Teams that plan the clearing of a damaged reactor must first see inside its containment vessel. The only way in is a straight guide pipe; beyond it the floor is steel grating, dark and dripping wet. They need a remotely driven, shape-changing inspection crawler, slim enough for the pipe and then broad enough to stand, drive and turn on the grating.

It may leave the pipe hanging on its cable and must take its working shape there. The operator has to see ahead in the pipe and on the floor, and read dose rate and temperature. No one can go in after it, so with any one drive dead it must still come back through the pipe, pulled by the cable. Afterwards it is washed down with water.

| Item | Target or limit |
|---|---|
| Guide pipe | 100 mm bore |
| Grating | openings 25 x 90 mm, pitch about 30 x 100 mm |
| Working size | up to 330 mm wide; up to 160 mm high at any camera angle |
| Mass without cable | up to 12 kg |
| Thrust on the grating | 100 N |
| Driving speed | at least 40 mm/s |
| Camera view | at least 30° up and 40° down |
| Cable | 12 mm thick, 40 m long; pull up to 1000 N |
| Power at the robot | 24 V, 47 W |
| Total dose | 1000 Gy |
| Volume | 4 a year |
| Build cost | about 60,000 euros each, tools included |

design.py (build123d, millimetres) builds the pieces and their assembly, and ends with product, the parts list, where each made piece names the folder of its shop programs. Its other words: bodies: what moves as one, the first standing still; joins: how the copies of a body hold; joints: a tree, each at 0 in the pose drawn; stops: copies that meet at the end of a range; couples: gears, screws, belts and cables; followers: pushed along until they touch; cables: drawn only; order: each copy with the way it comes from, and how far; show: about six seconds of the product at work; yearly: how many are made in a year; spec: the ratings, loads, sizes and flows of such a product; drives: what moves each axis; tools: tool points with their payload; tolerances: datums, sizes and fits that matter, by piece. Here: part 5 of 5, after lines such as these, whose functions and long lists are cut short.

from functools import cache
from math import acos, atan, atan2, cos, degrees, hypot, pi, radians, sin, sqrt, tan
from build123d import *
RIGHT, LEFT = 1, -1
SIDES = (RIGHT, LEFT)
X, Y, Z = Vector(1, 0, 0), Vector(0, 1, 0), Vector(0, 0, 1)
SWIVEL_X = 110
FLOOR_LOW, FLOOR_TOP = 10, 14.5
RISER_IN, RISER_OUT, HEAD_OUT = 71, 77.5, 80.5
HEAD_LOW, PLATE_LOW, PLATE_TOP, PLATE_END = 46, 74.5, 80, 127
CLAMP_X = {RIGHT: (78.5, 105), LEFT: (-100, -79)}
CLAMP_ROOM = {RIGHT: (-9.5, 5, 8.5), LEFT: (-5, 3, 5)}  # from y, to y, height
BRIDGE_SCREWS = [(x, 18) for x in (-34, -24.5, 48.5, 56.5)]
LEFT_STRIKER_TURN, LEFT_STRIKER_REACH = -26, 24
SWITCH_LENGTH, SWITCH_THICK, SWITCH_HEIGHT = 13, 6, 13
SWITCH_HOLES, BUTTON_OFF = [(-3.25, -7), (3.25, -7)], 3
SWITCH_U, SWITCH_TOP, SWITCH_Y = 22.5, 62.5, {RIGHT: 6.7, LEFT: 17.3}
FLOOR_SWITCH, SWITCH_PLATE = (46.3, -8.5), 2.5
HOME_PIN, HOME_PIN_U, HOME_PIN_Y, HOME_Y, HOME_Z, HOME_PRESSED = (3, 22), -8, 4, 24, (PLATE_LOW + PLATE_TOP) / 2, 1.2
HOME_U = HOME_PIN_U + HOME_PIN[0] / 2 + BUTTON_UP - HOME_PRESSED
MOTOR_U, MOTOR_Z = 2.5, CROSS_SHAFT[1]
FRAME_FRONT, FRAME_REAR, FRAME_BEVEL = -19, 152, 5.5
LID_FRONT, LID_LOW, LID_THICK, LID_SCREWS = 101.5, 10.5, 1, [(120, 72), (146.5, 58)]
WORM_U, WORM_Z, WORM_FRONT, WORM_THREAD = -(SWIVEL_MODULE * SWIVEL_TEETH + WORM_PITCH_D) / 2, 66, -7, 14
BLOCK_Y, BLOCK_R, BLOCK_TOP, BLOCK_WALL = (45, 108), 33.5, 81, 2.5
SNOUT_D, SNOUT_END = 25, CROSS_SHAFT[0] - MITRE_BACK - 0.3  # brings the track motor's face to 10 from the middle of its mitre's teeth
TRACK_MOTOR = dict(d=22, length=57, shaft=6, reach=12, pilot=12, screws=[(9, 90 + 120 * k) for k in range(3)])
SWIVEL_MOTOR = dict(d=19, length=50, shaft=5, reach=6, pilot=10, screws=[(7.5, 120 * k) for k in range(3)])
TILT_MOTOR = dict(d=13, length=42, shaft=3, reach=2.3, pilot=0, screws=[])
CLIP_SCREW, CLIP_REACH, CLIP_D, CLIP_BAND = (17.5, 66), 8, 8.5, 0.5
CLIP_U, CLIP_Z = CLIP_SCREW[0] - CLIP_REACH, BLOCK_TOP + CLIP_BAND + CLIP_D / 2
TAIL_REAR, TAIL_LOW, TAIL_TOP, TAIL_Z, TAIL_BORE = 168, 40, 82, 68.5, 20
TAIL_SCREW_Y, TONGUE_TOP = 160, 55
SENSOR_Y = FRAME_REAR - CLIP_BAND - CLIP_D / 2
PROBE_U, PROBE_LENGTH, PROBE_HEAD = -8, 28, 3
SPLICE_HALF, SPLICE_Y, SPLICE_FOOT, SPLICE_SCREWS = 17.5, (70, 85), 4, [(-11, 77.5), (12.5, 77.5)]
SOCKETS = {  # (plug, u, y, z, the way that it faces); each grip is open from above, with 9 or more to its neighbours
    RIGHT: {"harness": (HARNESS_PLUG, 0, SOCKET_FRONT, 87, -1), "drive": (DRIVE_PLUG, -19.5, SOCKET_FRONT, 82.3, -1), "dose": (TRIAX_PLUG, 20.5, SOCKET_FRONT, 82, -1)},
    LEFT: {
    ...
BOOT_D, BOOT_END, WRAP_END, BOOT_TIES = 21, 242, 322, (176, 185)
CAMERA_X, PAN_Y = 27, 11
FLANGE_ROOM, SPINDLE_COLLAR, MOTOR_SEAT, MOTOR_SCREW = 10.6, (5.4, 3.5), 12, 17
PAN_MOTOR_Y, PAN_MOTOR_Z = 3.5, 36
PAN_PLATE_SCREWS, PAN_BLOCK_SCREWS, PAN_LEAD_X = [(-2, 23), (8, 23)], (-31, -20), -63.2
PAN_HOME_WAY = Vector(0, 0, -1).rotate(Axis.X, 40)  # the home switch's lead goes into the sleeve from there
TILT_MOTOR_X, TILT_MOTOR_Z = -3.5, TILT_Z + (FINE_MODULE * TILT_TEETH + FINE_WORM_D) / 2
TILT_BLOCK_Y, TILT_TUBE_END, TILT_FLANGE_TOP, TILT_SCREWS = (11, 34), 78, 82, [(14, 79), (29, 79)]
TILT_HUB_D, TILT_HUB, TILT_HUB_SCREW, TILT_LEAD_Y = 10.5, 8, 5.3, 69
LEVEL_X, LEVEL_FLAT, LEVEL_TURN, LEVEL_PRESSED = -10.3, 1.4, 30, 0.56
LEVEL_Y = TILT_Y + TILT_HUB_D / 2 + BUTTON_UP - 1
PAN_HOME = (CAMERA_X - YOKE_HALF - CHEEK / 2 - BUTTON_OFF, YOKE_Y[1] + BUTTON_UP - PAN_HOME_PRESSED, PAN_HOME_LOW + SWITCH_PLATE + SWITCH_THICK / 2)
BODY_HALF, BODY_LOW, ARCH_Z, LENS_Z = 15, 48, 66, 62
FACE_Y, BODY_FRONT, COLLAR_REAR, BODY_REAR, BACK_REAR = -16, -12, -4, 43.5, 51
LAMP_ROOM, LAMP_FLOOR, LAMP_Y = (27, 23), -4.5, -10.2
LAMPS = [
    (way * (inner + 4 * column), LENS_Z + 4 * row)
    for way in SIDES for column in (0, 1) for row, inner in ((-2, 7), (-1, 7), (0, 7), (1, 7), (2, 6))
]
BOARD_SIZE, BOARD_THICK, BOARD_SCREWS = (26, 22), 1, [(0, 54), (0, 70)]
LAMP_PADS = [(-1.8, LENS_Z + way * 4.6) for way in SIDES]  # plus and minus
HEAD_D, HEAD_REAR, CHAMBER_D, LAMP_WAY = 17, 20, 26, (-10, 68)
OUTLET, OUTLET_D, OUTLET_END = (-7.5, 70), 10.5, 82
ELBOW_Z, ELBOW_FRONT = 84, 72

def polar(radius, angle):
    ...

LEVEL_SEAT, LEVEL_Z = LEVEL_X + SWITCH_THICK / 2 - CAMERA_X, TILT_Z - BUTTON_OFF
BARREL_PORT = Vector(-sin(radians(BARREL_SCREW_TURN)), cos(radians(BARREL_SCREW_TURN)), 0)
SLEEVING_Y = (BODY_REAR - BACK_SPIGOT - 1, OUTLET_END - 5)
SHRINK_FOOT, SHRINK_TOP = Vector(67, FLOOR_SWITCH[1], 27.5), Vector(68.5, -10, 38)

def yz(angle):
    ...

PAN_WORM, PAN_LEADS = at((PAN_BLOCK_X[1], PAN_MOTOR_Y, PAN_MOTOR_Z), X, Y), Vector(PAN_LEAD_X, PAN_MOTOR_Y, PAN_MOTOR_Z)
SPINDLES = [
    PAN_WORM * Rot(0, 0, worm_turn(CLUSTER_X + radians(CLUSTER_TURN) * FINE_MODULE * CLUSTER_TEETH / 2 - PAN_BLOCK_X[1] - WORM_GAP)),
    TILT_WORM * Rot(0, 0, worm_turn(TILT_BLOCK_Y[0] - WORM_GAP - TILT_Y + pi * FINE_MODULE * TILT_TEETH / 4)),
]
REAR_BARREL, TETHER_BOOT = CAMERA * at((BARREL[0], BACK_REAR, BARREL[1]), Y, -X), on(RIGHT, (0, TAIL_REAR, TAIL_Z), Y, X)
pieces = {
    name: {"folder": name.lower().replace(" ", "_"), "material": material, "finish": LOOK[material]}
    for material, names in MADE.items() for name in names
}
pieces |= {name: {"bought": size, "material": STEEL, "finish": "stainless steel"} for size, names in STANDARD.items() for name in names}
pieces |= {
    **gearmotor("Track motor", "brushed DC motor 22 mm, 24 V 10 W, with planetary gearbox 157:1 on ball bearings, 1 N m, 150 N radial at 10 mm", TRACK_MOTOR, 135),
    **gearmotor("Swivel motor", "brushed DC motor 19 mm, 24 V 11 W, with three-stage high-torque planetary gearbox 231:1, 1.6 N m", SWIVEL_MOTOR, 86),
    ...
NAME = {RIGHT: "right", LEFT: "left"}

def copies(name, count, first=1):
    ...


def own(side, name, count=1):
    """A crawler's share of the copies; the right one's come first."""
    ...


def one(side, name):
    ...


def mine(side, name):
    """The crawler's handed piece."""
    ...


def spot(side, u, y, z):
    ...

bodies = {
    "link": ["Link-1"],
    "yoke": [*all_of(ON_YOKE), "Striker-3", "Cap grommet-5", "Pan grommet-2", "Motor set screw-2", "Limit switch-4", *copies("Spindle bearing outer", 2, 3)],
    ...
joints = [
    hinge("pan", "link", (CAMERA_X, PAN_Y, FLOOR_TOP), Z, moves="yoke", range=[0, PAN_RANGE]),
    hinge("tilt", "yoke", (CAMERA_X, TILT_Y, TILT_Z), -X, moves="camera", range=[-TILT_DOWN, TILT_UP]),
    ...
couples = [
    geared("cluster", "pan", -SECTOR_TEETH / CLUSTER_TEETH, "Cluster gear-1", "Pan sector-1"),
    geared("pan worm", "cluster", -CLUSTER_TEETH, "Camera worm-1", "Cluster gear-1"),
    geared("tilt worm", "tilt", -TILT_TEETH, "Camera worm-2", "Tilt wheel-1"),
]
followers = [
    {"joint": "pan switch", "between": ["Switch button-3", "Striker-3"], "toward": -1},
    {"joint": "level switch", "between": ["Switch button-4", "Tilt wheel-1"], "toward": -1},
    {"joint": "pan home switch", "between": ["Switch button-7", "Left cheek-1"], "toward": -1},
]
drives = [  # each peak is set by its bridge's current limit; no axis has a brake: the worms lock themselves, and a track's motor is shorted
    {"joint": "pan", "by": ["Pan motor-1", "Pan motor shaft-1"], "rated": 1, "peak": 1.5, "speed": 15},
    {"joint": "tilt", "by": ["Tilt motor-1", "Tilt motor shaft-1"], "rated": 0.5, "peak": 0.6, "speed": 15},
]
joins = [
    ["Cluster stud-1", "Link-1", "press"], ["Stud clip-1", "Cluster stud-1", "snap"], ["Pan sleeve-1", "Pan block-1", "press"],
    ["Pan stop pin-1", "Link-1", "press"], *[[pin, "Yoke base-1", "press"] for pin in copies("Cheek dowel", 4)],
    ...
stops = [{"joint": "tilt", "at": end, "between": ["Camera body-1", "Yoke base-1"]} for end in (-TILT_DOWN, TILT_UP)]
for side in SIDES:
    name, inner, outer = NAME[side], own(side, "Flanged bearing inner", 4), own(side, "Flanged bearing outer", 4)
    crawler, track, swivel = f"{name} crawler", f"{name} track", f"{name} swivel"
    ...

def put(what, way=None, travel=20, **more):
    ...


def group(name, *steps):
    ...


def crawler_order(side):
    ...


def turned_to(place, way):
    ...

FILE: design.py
def spindle_order(k, motor, way, screw):
    """Into the housing of the pan worm (1) or the tilt worm (2), whose face looks that way; screw is the side of the motor's set screw."""
    front, rear = ([f"Spindle bearing {ring}-{n}" for ring in ("inner", "outer")] for n in (2 * k - 1, 2 * k))
    return [
        put(front, way), group(f"{motor.lower()} spindle", put(f"Worm spindle-{k}"), put(rear, way, 30)), put(f"@{motor.lower()} spindle", -way, 90),
        put(f"Camera worm-{k}", way), put(f"Worm set screw-{k}", turned_to(SPINDLES[k - 1], -X), 8), put(f"Spindle nut-{k}", way, 8),
        put([f"{motor} motor-1", f"{motor} motor shaft-1"], -way, 70), put(f"Motor set screw-{k}", screw),
    ]


camera_order = group(
    "camera", put("Camera body-1"), put("CCD head-1", -Y, 40), put("Head set screw-1", -Z),
    group("lamps", put("Lamp board-1"), *[put(led, -Y, 8) for led in copies("LED", len(LAMPS))]),
    group("face", put("Faceplate-1"), put("@lamps", Y), put(copies("Board screw", 2), Y), put("Window-1", -Y)),
    put("@face", -Y), put("Faceplate screw-1", -Y),
    put("Right trunnion-1", X), put(copies("Trunnion screw", 2), X), put("Left trunnion-1", -X), put(copies("Trunnion screw", 2, 3), -X),
    group(
        "back", put("Camera back-1"), put("Camera O-ring-1", -Y), put("Rear barrel-1", Y), put("Barrel set screw-1", turned_to(REAR_BARREL, BARREL_PORT)),
        put("Cable outlet-1", Y), put("Outlet sleeve-1", -Y, 45), put("Elbow-1", Y), put("Elbow tie-1", in_place="tied"),
    ),
    put("@back", Y), put(copies("Back screw", 2), Y),
)
yoke_order = group(
    "yoke", put("Yoke base-1"), put("Sector dowel-1", -Z), put("Pan sector-1", -Z), put(copies("Sector screw", 2), -Z), put("Striker-3", -Z),
    put("Pan striker screw-1", -Z), put("Pan pivot-1", Z, 25),
    group(
        "tilt motor", put("Tilt housing-1"), *spindle_order(2, "Tilt", -Y, -X), put("Pan grommet-2", -Z), put("Tilt cap-1", Y), put("Cap grommet-5", Y),
        put("Tilt tie-1", in_place="tied"), put(copies("Tilt dowel", 2), X),
    ),
    group(
        "left cheek", put("Left cheek-1"), put("Bearing block-1", -X), put(copies("Bearing block screw", 2), -X), put("Tilt bush-1", -X),
        put("@tilt motor", -X), put(copies("Tilt housing screw", 2), X),
    ),
    put(copies("Cheek dowel", 2, 3), -X), put("@left cheek", -X), put(copies("Cheek screw", 3, 4), -X), put("Tilt wheel-1", -Z, 25),
    camera_order, put("@camera", X, 60), put(copies("Cheek dowel", 2), X), put("Right cheek-1", X), put(copies("Cheek screw", 3), X),
    put("Trunnion end screw-1", X), put("Tilt wheel set screw-1", -Y), put(["Limit switch-4", "Switch button-4"], -X), put(copies("Level switch screw", 2), -X),
)
order = [
    put("Link-1"), put("Pan stop pin-1", Z), put(copies("Home pin", 2), Y),
    put("Wire bridge-1", Z), put(copies("Bridge screw", len(BRIDGE_SCREWS)), -Z),  # over the leads, which are laid on the floor first
    yoke_order, put("@yoke", Z, 90), put("Pan pivot screw-1", -Z),
    put("Cluster gear-1", path=[list(-X * 3), list(-Y * 30)]), put("Cluster stud-1", -Z, 35), put("Stud clip-1", Y, 10),
    group(
        "pan drive", put("Pan block-1"), put("Pan sleeve-1", -X), *spindle_order(1, "Pan", X, Y), put("Pan grommet-1", Y),
        put("Pan grommet-3", PAN_HOME_WAY), put("Pan cap-1", -X), put("Pan motor plate-1", X), put(copies("Motor plate screw", 2), X),
    ),
    put("@pan drive", -Y, 40), put(copies("Pan block dowel", 2), -Z), put(copies("Pan block screw", 2), -Z),
    group("pan home", put("Home switch plate-1"), put(["Limit switch-7", "Switch button-7"], Z), put(copies("Floor switch screw", 2, 3), Z)),
    put("@pan home", Y, 30), put(copies("Home plate screw", 2), Z),
    put("Switch plate-1", -Y, 40), put(copies("Switch plate screw", 2), Z), put(["Limit switch-3", "Switch button-3"], -Y),
    put(copies("Floor switch screw", 2), Z), put("Lead sleeve-1", in_place="threaded"),
    put(copies("Riser guard", 2), Y), put(copies("Guard screw", 4), Y),
    *[step for side in SIDES for step in (
        crawler_order(side), put(f"@{NAME[side]} crawler", -Z, 100), put(one(side, "Pivot screw"), Z), put(mine(side, "link stop"), -Y), put(own(side, "Link stop screw", 2), -Y))],
    put("Striker plate-1", -Y), put(copies("Striker plate screw", 2), -Y), put("Striker-1", -Y), put("Striker screw-1", -Y),
    group(
        "left striker", put("Striker bracket-1"), put("Striker-2", yz(180).rotate(Axis.Z, LEFT_STRIKER_TURN)),
        put("Striker screw-2", yz(180).rotate(Axis.Z, LEFT_STRIKER_TURN)),
    ),
    put("@left striker", Z), put(copies("Striker plate screw", 2, 3), Z),
    put("Harness clamp-1", Z), put("Trunk clamp-1", Z), put(copies("Clamp screw", 8), Z),
    *[step for side in SIDES for step in (
        put(mine(side, "cover"), Z, 80), put(own(side, "Cover screw", 6)[:3], X * side), put(own(side, "Cover screw", 6)[3:], -X * side))],
]


def cable(d, finish, *legs):
    """legs are (body, points); a point may be followed by the cable's direction there."""
    marks = [(body, Vector(point[:3]), point[3:]) for body, points in legs for point in points]
    through = []
    for before, (body, here, way), after in zip([marks[0], *marks], marks, [*marks[1:], marks[-1]]):
        way = way[0] if way else sum((leg.normalized() for leg in (here - before[1], after[1] - here) if leg.length), Vector())
        through.append([body, [round(v, 2) for v in here], [round(v, 3) for v in way.normalized()]])
    return {"d": d, "finish": finish, "through": through}


def bent(d, *corners):
    """Points with their directions along a run through corners, which are rounded to over three diameters."""
    corners, radius = [Vector(corner) for corner in corners], 3.5 * d
    ways = [(b - a).normalized() for a, b in zip(corners, corners[1:])]
    points = [(*corners[0], ways[0])]
    for corner, before, after in zip(corners[1:], ways, ways[1:]):
        half = radians(before.get_angle(after)) / 2
        if half < 0.1:  # nearly straight
            points.append((*corner, before + after))
            continue
        crown = corner + (after - before).normalized() * radius * (1 / cos(half) - 1)
        points += [(*corner - before * radius * tan(half), before), (*crown, before + after), (*corner + after * radius * tan(half), after)]
    return [*points, (*corners[-1], ways[-1])]


def aboard(side, *points):
    """A leg on a crawler, in (u, y, z)."""
    return f"{NAME[side]} crawler", [(*spot(side, *point[:3]), *[Vector(side * way.X, way.Y, way.Z) for way in point[3:]]) for point in points]


def plug_back(side, name, off=(0, 0)):
    """Where a lead enters its plug, so far off the plug's axis."""
    size, u, y, z, way = SOCKETS[side][name]
    return u + off[0], y + way * size["length"], z + off[1]


def bow(side, lead):
    """Where a lead leaves the link in its turn past a swivel, and its direction there."""
    (u, y), (lane, z) = BOW_CENTRE[side], IN_CLAMP[side][lead]
    ahead, out = polar(y - lane, BOW_ANGLE)
    return *spot(side, u + out, y - ahead, z), Vector(ahead, side * out)


def past_swivel(lead):
    """From the harness clamp, in a bow past the swivel's axis."""
    return "link", [(CLAMP_X[RIGHT][1], *IN_CLAMP[RIGHT][lead], X), bow(RIGHT, lead)]


def to_tether(lead):
    """On along the motor block to the harness plug, in two loose waves that give the slack for the fold."""
    (u, end, height), z = plug_back(RIGHT, "harness", IN_PLUG[lead]), IN_CLAMP[RIGHT][lead][1]
    waves = [(u - WAVE * (k % 2), end - k * WAVE_HALF, (z + height) / 2 + 1.2, Y) for k in (3, 2, 1)]
    return past_swivel(lead), aboard(RIGHT, *waves, (u, end, height, Y))


def from_splice(lead):
    """Into the trunk clamp, in a bow round the outside of the swivel's axis that gives the slack for the fold."""
    return "link", [bow(LEFT, lead), (CLAMP_X[LEFT][0], *IN_CLAMP[LEFT][lead], X)]


def up_riser(side, lead):
    """Corners from the link's floor, up behind the riser guard and into the clamp."""
    (lane, off), (knee, inset), (y, z) = RISER_LANES[lead], KNEES[side][lead], IN_CLAMP[side][lead]
    wall, clamp = side * (RISER_IN - off), side * min(abs(x) for x in CLAMP_X[side])
    return [(wall, lane, FLOOR_TOP + off), (wall, lane, knee), (side * (RISER_IN - inset), y, z), (clamp, y, z)]


def across(lead, d, finish, left, right):
    """From the left crawler, through the link's duct, to the tether."""
    run = bent(d, *up_riser(LEFT, lead)[::-1], *up_riser(RIGHT, lead))
    return cable(d, finish, aboard(LEFT, *left), from_splice(lead), ("link", run), *right)


def to_drive_plug(side, lead):
    """Corners from the gap in front of the motor block to the crawler's own plug."""
    (u, end, z), (y, lane) = plug_back(side, "drive", IN_PLUG[lead]), DRIVE_LANES[lead]
    lying = BLOCK_TOP + 1.3
    return [(lane, y, lying), (lane, 95, lying), (u, 112, z), (u, end, z)] if side == RIGHT else [(u, y, z), (u, end, z)]


def track_lead(side):
    rear = SNOUT_END - BLOCK_WALL - TRACK_MOTOR["length"]
    return bent(1.8, (MOTOR_U, rear, MOTOR_Z), (MOTOR_U, DRIVE_LANES["track"][0], MOTOR_Z), *to_drive_plug(side, "track"))


def swivel_lead(side):
    """On the left it passes the splice and turns back."""
    (u, end, z), rise, lane = plug_back(side, "drive", IN_PLUG["swivel"]), BLOCK_Y[1] + 9, (-24, BLOCK_TOP + 1)
    start = [(WORM_U, BLOCK_Y[0] + BLOCK_WALL + SWIVEL_MOTOR["length"], WORM_Z), (WORM_U, rise, WORM_Z)]
    if side == RIGHT:
        return bent(1.8, *start, (u, rise, z), (u, end, z))
    half, turn = Vector(u - lane[0], 0, z - lane[1]) / 2, end - 2
    centre, ahead = Vector(lane[0], turn, lane[1]) + half, -Y * half.length
    loop = [(*centre - half * c + ahead * s, half * s + ahead * c) for c, s in (polar(1, angle) for angle in (45, 90, 135, 180))]
    return [*bent(1.8, *start, (lane[0], rise, lane[1]), (lane[0], turn, lane[1])), *loop, (u, end, z, Y)]


def lamp_wire(finish, pad, way):
    """From its pad on the board's back, through the wire way, to the elbow."""
    (x, z), board, off = LAMP_WAY, LAMP_Y + BOARD_THICK, 0.5 * way
    points = [
        (pad[0], board, pad[1], Y), ((pad[0] + x) / 2, (board + LAMP_FLOOR) / 2, (pad[1] + z) / 2), (x, LAMP_FLOOR, z + off, Y),
        (x, HEAD_REAR + 2, z + off, Y),
    ]
    points += [(OUTLET[0] - 1.5, y, OUTLET[1] + off, Y) for y in (SLEEVING_Y[0], OUTLET_END - 4)]
    return cable(0.8, finish, ("camera", [(CAMERA_X + point[0], *point[1:]) for point in points]))


def switch_lead(side):
    u, y, z = SWITCH_U + SWITCH_THICK / 2, SWITCH_Y[side], SWITCH_TOP - SWITCH_HEIGHT
    run = bent(1.2, (25, 32, 72), (19, DRIVE_LANES["switch"][0], 77), (-4, DRIVE_LANES["switch"][0], 79.3), *to_drive_plug(side, "switch"))
    return [(u, y - 3, z, -Z), (u + 2.8, y, z - 4.2), (u + 5.4, y + 3.5, z + 1, Z), (u + 3.5, y + 10, 63), *run]


def home_lead(side):
    u, y, z = HOME_U + SWITCH_HEIGHT, DRIVE_LANES["home"][0], HOME_Z - BUTTON_OFF
    return bent(1.2, (u, HOME_Y, z), (u + 5, HOME_Y, z), (u + 5, y, z + 2), (-4, y, 79.3), *to_drive_plug(side, "home"))


TAN, BLACK = "#b9a583 plastic", "black rubber"
OVER_GUARD = BLOCK_TOP + LID_THICK + 1.2
BOW_CENTRE, BOW_ANGLE = {RIGHT: (-5, 12.5), LEFT: (0, 12)}, 40  # (u, y) of the leads' turn at each swivel, and its angle on the link
WAVE, WAVE_HALF = 8, 21  # width and half length of the slack under the right cover
IN_CLAMP = {  # (y, z)
    RIGHT: {"power": (3.6, 81.6), "signal": (3.6, 84.3), "pan": (3.6, 86.8), "dose": (0.9, 87.3), "pan switch": (0.9, 81.1), "tilt": (-8.6, 81)},
    LEFT: {"power": (1.6, 81.6), "signal": (-0.3, 83.6), "dose": (-2.9, 83.7)},
}
IN_PLUG = {  # (u, z) from the axis of the harness plug, then of a crawler's own
    "harness": (0, 2), "power": (-1.4, -3.9), "signal": (-4, -2.6), "pan": (-5.2, -0.4), "pan switch": (1.3, -4.3), "tilt": (3.9, -3.2),
    "swivel": (-1, -1.4), "track": (-1, 1.4), "home": (1.3, 0.9), "switch": (1.5, -0.9),
}
DRIVE_LANES = {"track": (36, -20.5), "home": (39, -18.2), "switch": (41, -16.6)}  # y in front of the motor block, and u on the right one's top

RISER_LANES = {"power": (21.45, 1.35), "signal": (24.1, 1.35), "pan": (26.2, 1.35), "dose": (28, 1.05)}  # y, and how far off floor and riser
KNEES = {  # the height at which it turns forward, and how far it stands off the riser to turn into the clamp
    RIGHT: {"power": (66, 7.5), "signal": (74, 4), "pan": (79, 3), "dose": (82, 6.5)},
    LEFT: {"power": (52, 6), "signal": (70, 7.5), "dose": (80, 8)},
}
OUTLET_X, HARNESS_Y, HARNESS_Z = CAMERA_X + OUTLET[0], CLAMP_ROOM[RIGHT][0] + CLIP_D / 2 + 0.55, PLATE_TOP + CLIP_D / 2
WRAP_D, HARNESS_BOW = 10.5, [("link", [(CLAMP_X[RIGHT][1], HARNESS_Y, HARNESS_Z, X)]), aboard(RIGHT, (12.3, 17, 84.6, Y * 12 - X))]

# Supply: all from the operator's box, which holds each rail's fuse, through 40 m of tether; the robot carries no driver and no encoder.
#   30 V 4 A motor rail, behind a latching emergency stop: six current-limited H-bridges, two cores each, which make up for
#     the tether's drop and give the motors 24 V (tracks 0.8 A, swivels 0.42 A, pan 0.12 A and tilt 0.05 A at their peak)
#   24 V 0.1 A lamp rail, from a dimmer: four strings of five LEDs
#   12 V 0.3 A camera rail, from the two camera control units; it stays live after a stop
#   300 V 10 uA bias rail, from the electrometer: the ion chamber, on a guarded triaxial lead that shares no trunk and no splice
#   thermocouple: a screened pair to its readout; seven limit switches: 24 V inputs with one common
# Each swivel and the pan has a switch at both ends. The controller pans only once the tilt has come up to the level switch's edge, and tilts
# only while the pan's home switch is closed. It drives the tracks on the floor with both swivels' home switches closed (U shape), and in the
# pipe with the other three (I shape). Once its switch has closed, a swivel creeps on for half a second at most, until the current's rise tells its stop.
# The braided harness reaches the CCD head and the lamps; the two trunks reach the left crawler's splice (motors and switches;
# pipe camera and thermocouple); the tilt lead has two more cores for the level switch, and the pan lead for the pan's home switch.
# All that comes from the link ends in the harness plug, but for the triaxial lead; each crawler's motors and switches end in one plug of their own.
# The plugs lie under the covers, and a lead is threaded through its grommet before it is soldered.
cables = [
    cable(
        12, BLACK,
        aboard(RIGHT, (0, WRAP_END, TAIL_Z, Y), (10, WRAP_END + 70, 72), (30, WRAP_END + 160, 56), (55, WRAP_END + 250, 16), (80, WRAP_END + 320, 6)),
    ),
    cable(  # loose wires in a braid, which bends as tightly as they do
        CLIP_D, BLACK, ("camera", [(OUTLET_X, ELBOW_FRONT - 4, ELBOW_Z, -Y), (19, 45, 87), (25, 16, 96.5)]),
        ("link", [(53, -2, 93), (CLAMP_X[RIGHT][0], HARNESS_Y, HARNESS_Z, X)]),
        *HARNESS_BOW,
        aboard(RIGHT, *[(CLIP_U, y, CLIP_Z, Y) for y in (46, CLIP_SCREW[1] + 6)], (*plug_back(RIGHT, "harness", IN_PLUG["harness"]), Y)),
    ),
    cable(WRAP_D, "#3c3c3c rubber", *HARNESS_BOW),  # a soft tape wrap, which lies flat on the link's plate, keeps it from chafing in the fold
    cable(
        3, BLACK, ("camera", [(CAMERA_X, HEAD_REAR, LENS_Z + 3, Y), *[(OUTLET_X + 0.5, y, OUTLET[1], Y) for y in (SLEEVING_Y[0], OUTLET_END - 4)]]),
    ),
    *[lamp_wire(finish, pad, way) for finish, pad, way in zip(("red plastic", BLACK), LAMP_PADS, SIDES)],
    cable(  # its loop gives the slack for the tilt; from there it lies under the harness
        1.8, TAN,
        ("yoke", [
            *[(TILT_MOTOR_X, y, TILT_MOTOR_Z, Y) for y in (TILT_BLOCK_Y[0] + MOTOR_SEAT + TILT_MOTOR["length"], TILT_TUBE_END + 2)],
            (1, 90, 76), (7, 85, 89), (4, 68, 99), (1, 54, 92),
        ]),
        ("camera", [(11, 43, 86), (25, 17, 88)]),
        ("link", [(50, -4, 86), *[(x, *IN_CLAMP[RIGHT]["tilt"], X) for x in (CLAMP_X[RIGHT][0] - 6, CLAMP_X[RIGHT][1])], (SWIVEL_X + 3, -9.8, BLOCK_TOP, X)]),
        aboard(RIGHT, (20, 12, BLOCK_TOP, Y), *[(21.7, y, BLOCK_TOP + 1, Y) for y in (40, CLIP_SCREW[1] + 6)], (*plug_back(RIGHT, "harness", IN_PLUG["tilt"]), Y)),
    ),
    cable(
        1.5, "blue plastic",
        ("yoke", bent(
            1.5, (LEVEL_X, LEVEL_Y + SWITCH_HEIGHT, LEVEL_Z), (LEVEL_X, 30, LEVEL_Z), (TILT_MOTOR_X, 50, LEVEL_Z), (TILT_MOTOR_X, TILT_LEAD_Y, LEVEL_Z),
            (TILT_MOTOR_X, TILT_LEAD_Y, TILT_MOTOR_Z - 2),
        )),
    ),
    cable(
        1.5, TAN,
        ("link", bent(1.5, PAN_LEADS, (PAN_LEAD_X, RISER_LANES["pan"][0], PAN_MOTOR_Z), (PAN_LEAD_X, *up_riser(RIGHT, "pan")[0][1:]), *up_riser(RIGHT, "pan"))),
        *to_tether("pan"),
    ),
    cable(
        1.5, "blue plastic",
        ("link", bent(
            1.5, PAN_LEADS, PAN_LEADS + PAN_HOME_WAY * 17, (-42, 26, 25), (-28, PAN_HOME[1] + 10, PAN_HOME[2]),
            (PAN_HOME[0] - SWITCH_LENGTH / 2, PAN_HOME[1] + 10, PAN_HOME[2]),
        )),
    ),
    cable(
        2, BLACK,
        ("link", bent(
            2, (FLOOR_SWITCH[0] + SWITCH_HEIGHT, -7.5, 20.5), *[SHRINK_FOOT + (SHRINK_TOP - SHRINK_FOOT) * k for k in (-2 / 3, 1.3)], (69.2, -8, 62),
            (66, *IN_CLAMP[RIGHT]["pan switch"]), (CLAMP_X[RIGHT][0], *IN_CLAMP[RIGHT]["pan switch"]),
        )),
        *to_tether("pan switch"),
    ),
    *[across(lead, 2.6, TAN, [(*plug_back(LEFT, "trunk", (off, 0)), -Y)], to_tether(lead)) for lead, off in (("power", -1.5), ("signal", 1.5))],
    across(  # on the right it crosses over the harness
        "dose", 2, TAN, [(*plug_back(LEFT, "dose"), -Y), *[(SPLICE_HALF + 2, y, OVER_GUARD, -Y) for y in (92, BLOCK_Y[0] + 10)], (SPLICE_HALF, BLOCK_Y[0], 82.5)],
        (past_swivel("dose"), aboard(
            RIGHT, (6, 30, 90.4), (10, 42, 91.2), (17, 52, 88), (22.6, 64, 84), (23.7, 76, BLOCK_TOP + 1.1, Y), (23.7, 90, BLOCK_TOP + 1.1, Y), (*plug_back(RIGHT, "dose"), Y),
        )),
    ),
    *[cable(1.8, TAN, aboard(side, *lead(side))) for side in SIDES for lead in (track_lead, swivel_lead)],
    *[cable(1.2, "blue plastic", aboard(side, *lead(side))) for side in SIDES for lead in (switch_lead, home_lead)],
    cable(
        1.2, "green plastic",
        aboard(
            LEFT, *bent(1.2, (PROBE_U, SENSOR_Y, TONGUE_TOP + 1 + PROBE_HEAD), (PROBE_U, SENSOR_Y, OVER_GUARD), (PROBE_U, 130, OVER_GUARD)),
            (*plug_back(LEFT, "heat"), -Y),
        ),
    ),
    cable(
        2, BLACK,
        aboard(LEFT, *bent(2, (0, FRAME_REAR, TAIL_Z), (0, 143, TAIL_Z), (-2, 142, OVER_GUARD), (-3, 130, OVER_GUARD)), (*plug_back(LEFT, "camera"), -Y)),
    ),
]

product = {
    "name": "Shape-changing reactor survey crawler",
    "yearly": 4,
    "pieces": pieces,
    "bodies": bodies,
    "joins": joins,
    "joints": joints,
    "stops": stops,
    "couples": couples,
    "followers": followers,
    "drives": drives,
    "tools": [{"on": "Camera body-1", "at": [CAMERA_X, FACE_Y, LENS_Z], "payload_kg": 0}],  # it carries nothing but its own sensors
    "cables": cables,
    "order": order,
    # the yoke is a matched set: its pieces are screwed together with a mandrel through both trunnion bores and a gauge on the worm's
    # centre distance, and their dowel holes are then opened from the pilots and reamed through both
    "tolerances": {"together": [["Yoke base", "Right cheek"], ["Yoke base", "Left cheek"], ["Left cheek", "Tilt housing"]]},
    "show": [
        {"light": True, "move": {"tilt": 35, "right track": 150, "left track": 150}, "seconds": 1},
        {"move": {"tilt": -35, "right track": 330, "left track": 330}, "seconds": 1},
        {"move": {"tilt": 0}, "seconds": 0.5},
        {"move": {"pan": 90}, "seconds": 0.9},
        {"move": {"right swivel": 90, "left swivel": 90}, "seconds": 1.5},
        {"move": {"right swivel": 0, "left swivel": 0, "pan": 0}, "seconds": 1.5},
    ],
    "spec": {
        "size": [290, None, 95], "grams": 10000, "volts": 24, "watts": 47,
        "loads": [
            {"on": "Tail post-1", "newtons": 1000, "way": [0, 1, 0]},  # hauled back into the pipe with a dead swivel
            {"joint": "right swivel", "newton_metres": 10.5},  # folding while it hangs
            *[{"joint": f"{name} track", "newton_metres": 1} for name in NAME.values()],  # 100 N of thrust
        ],
    },
}
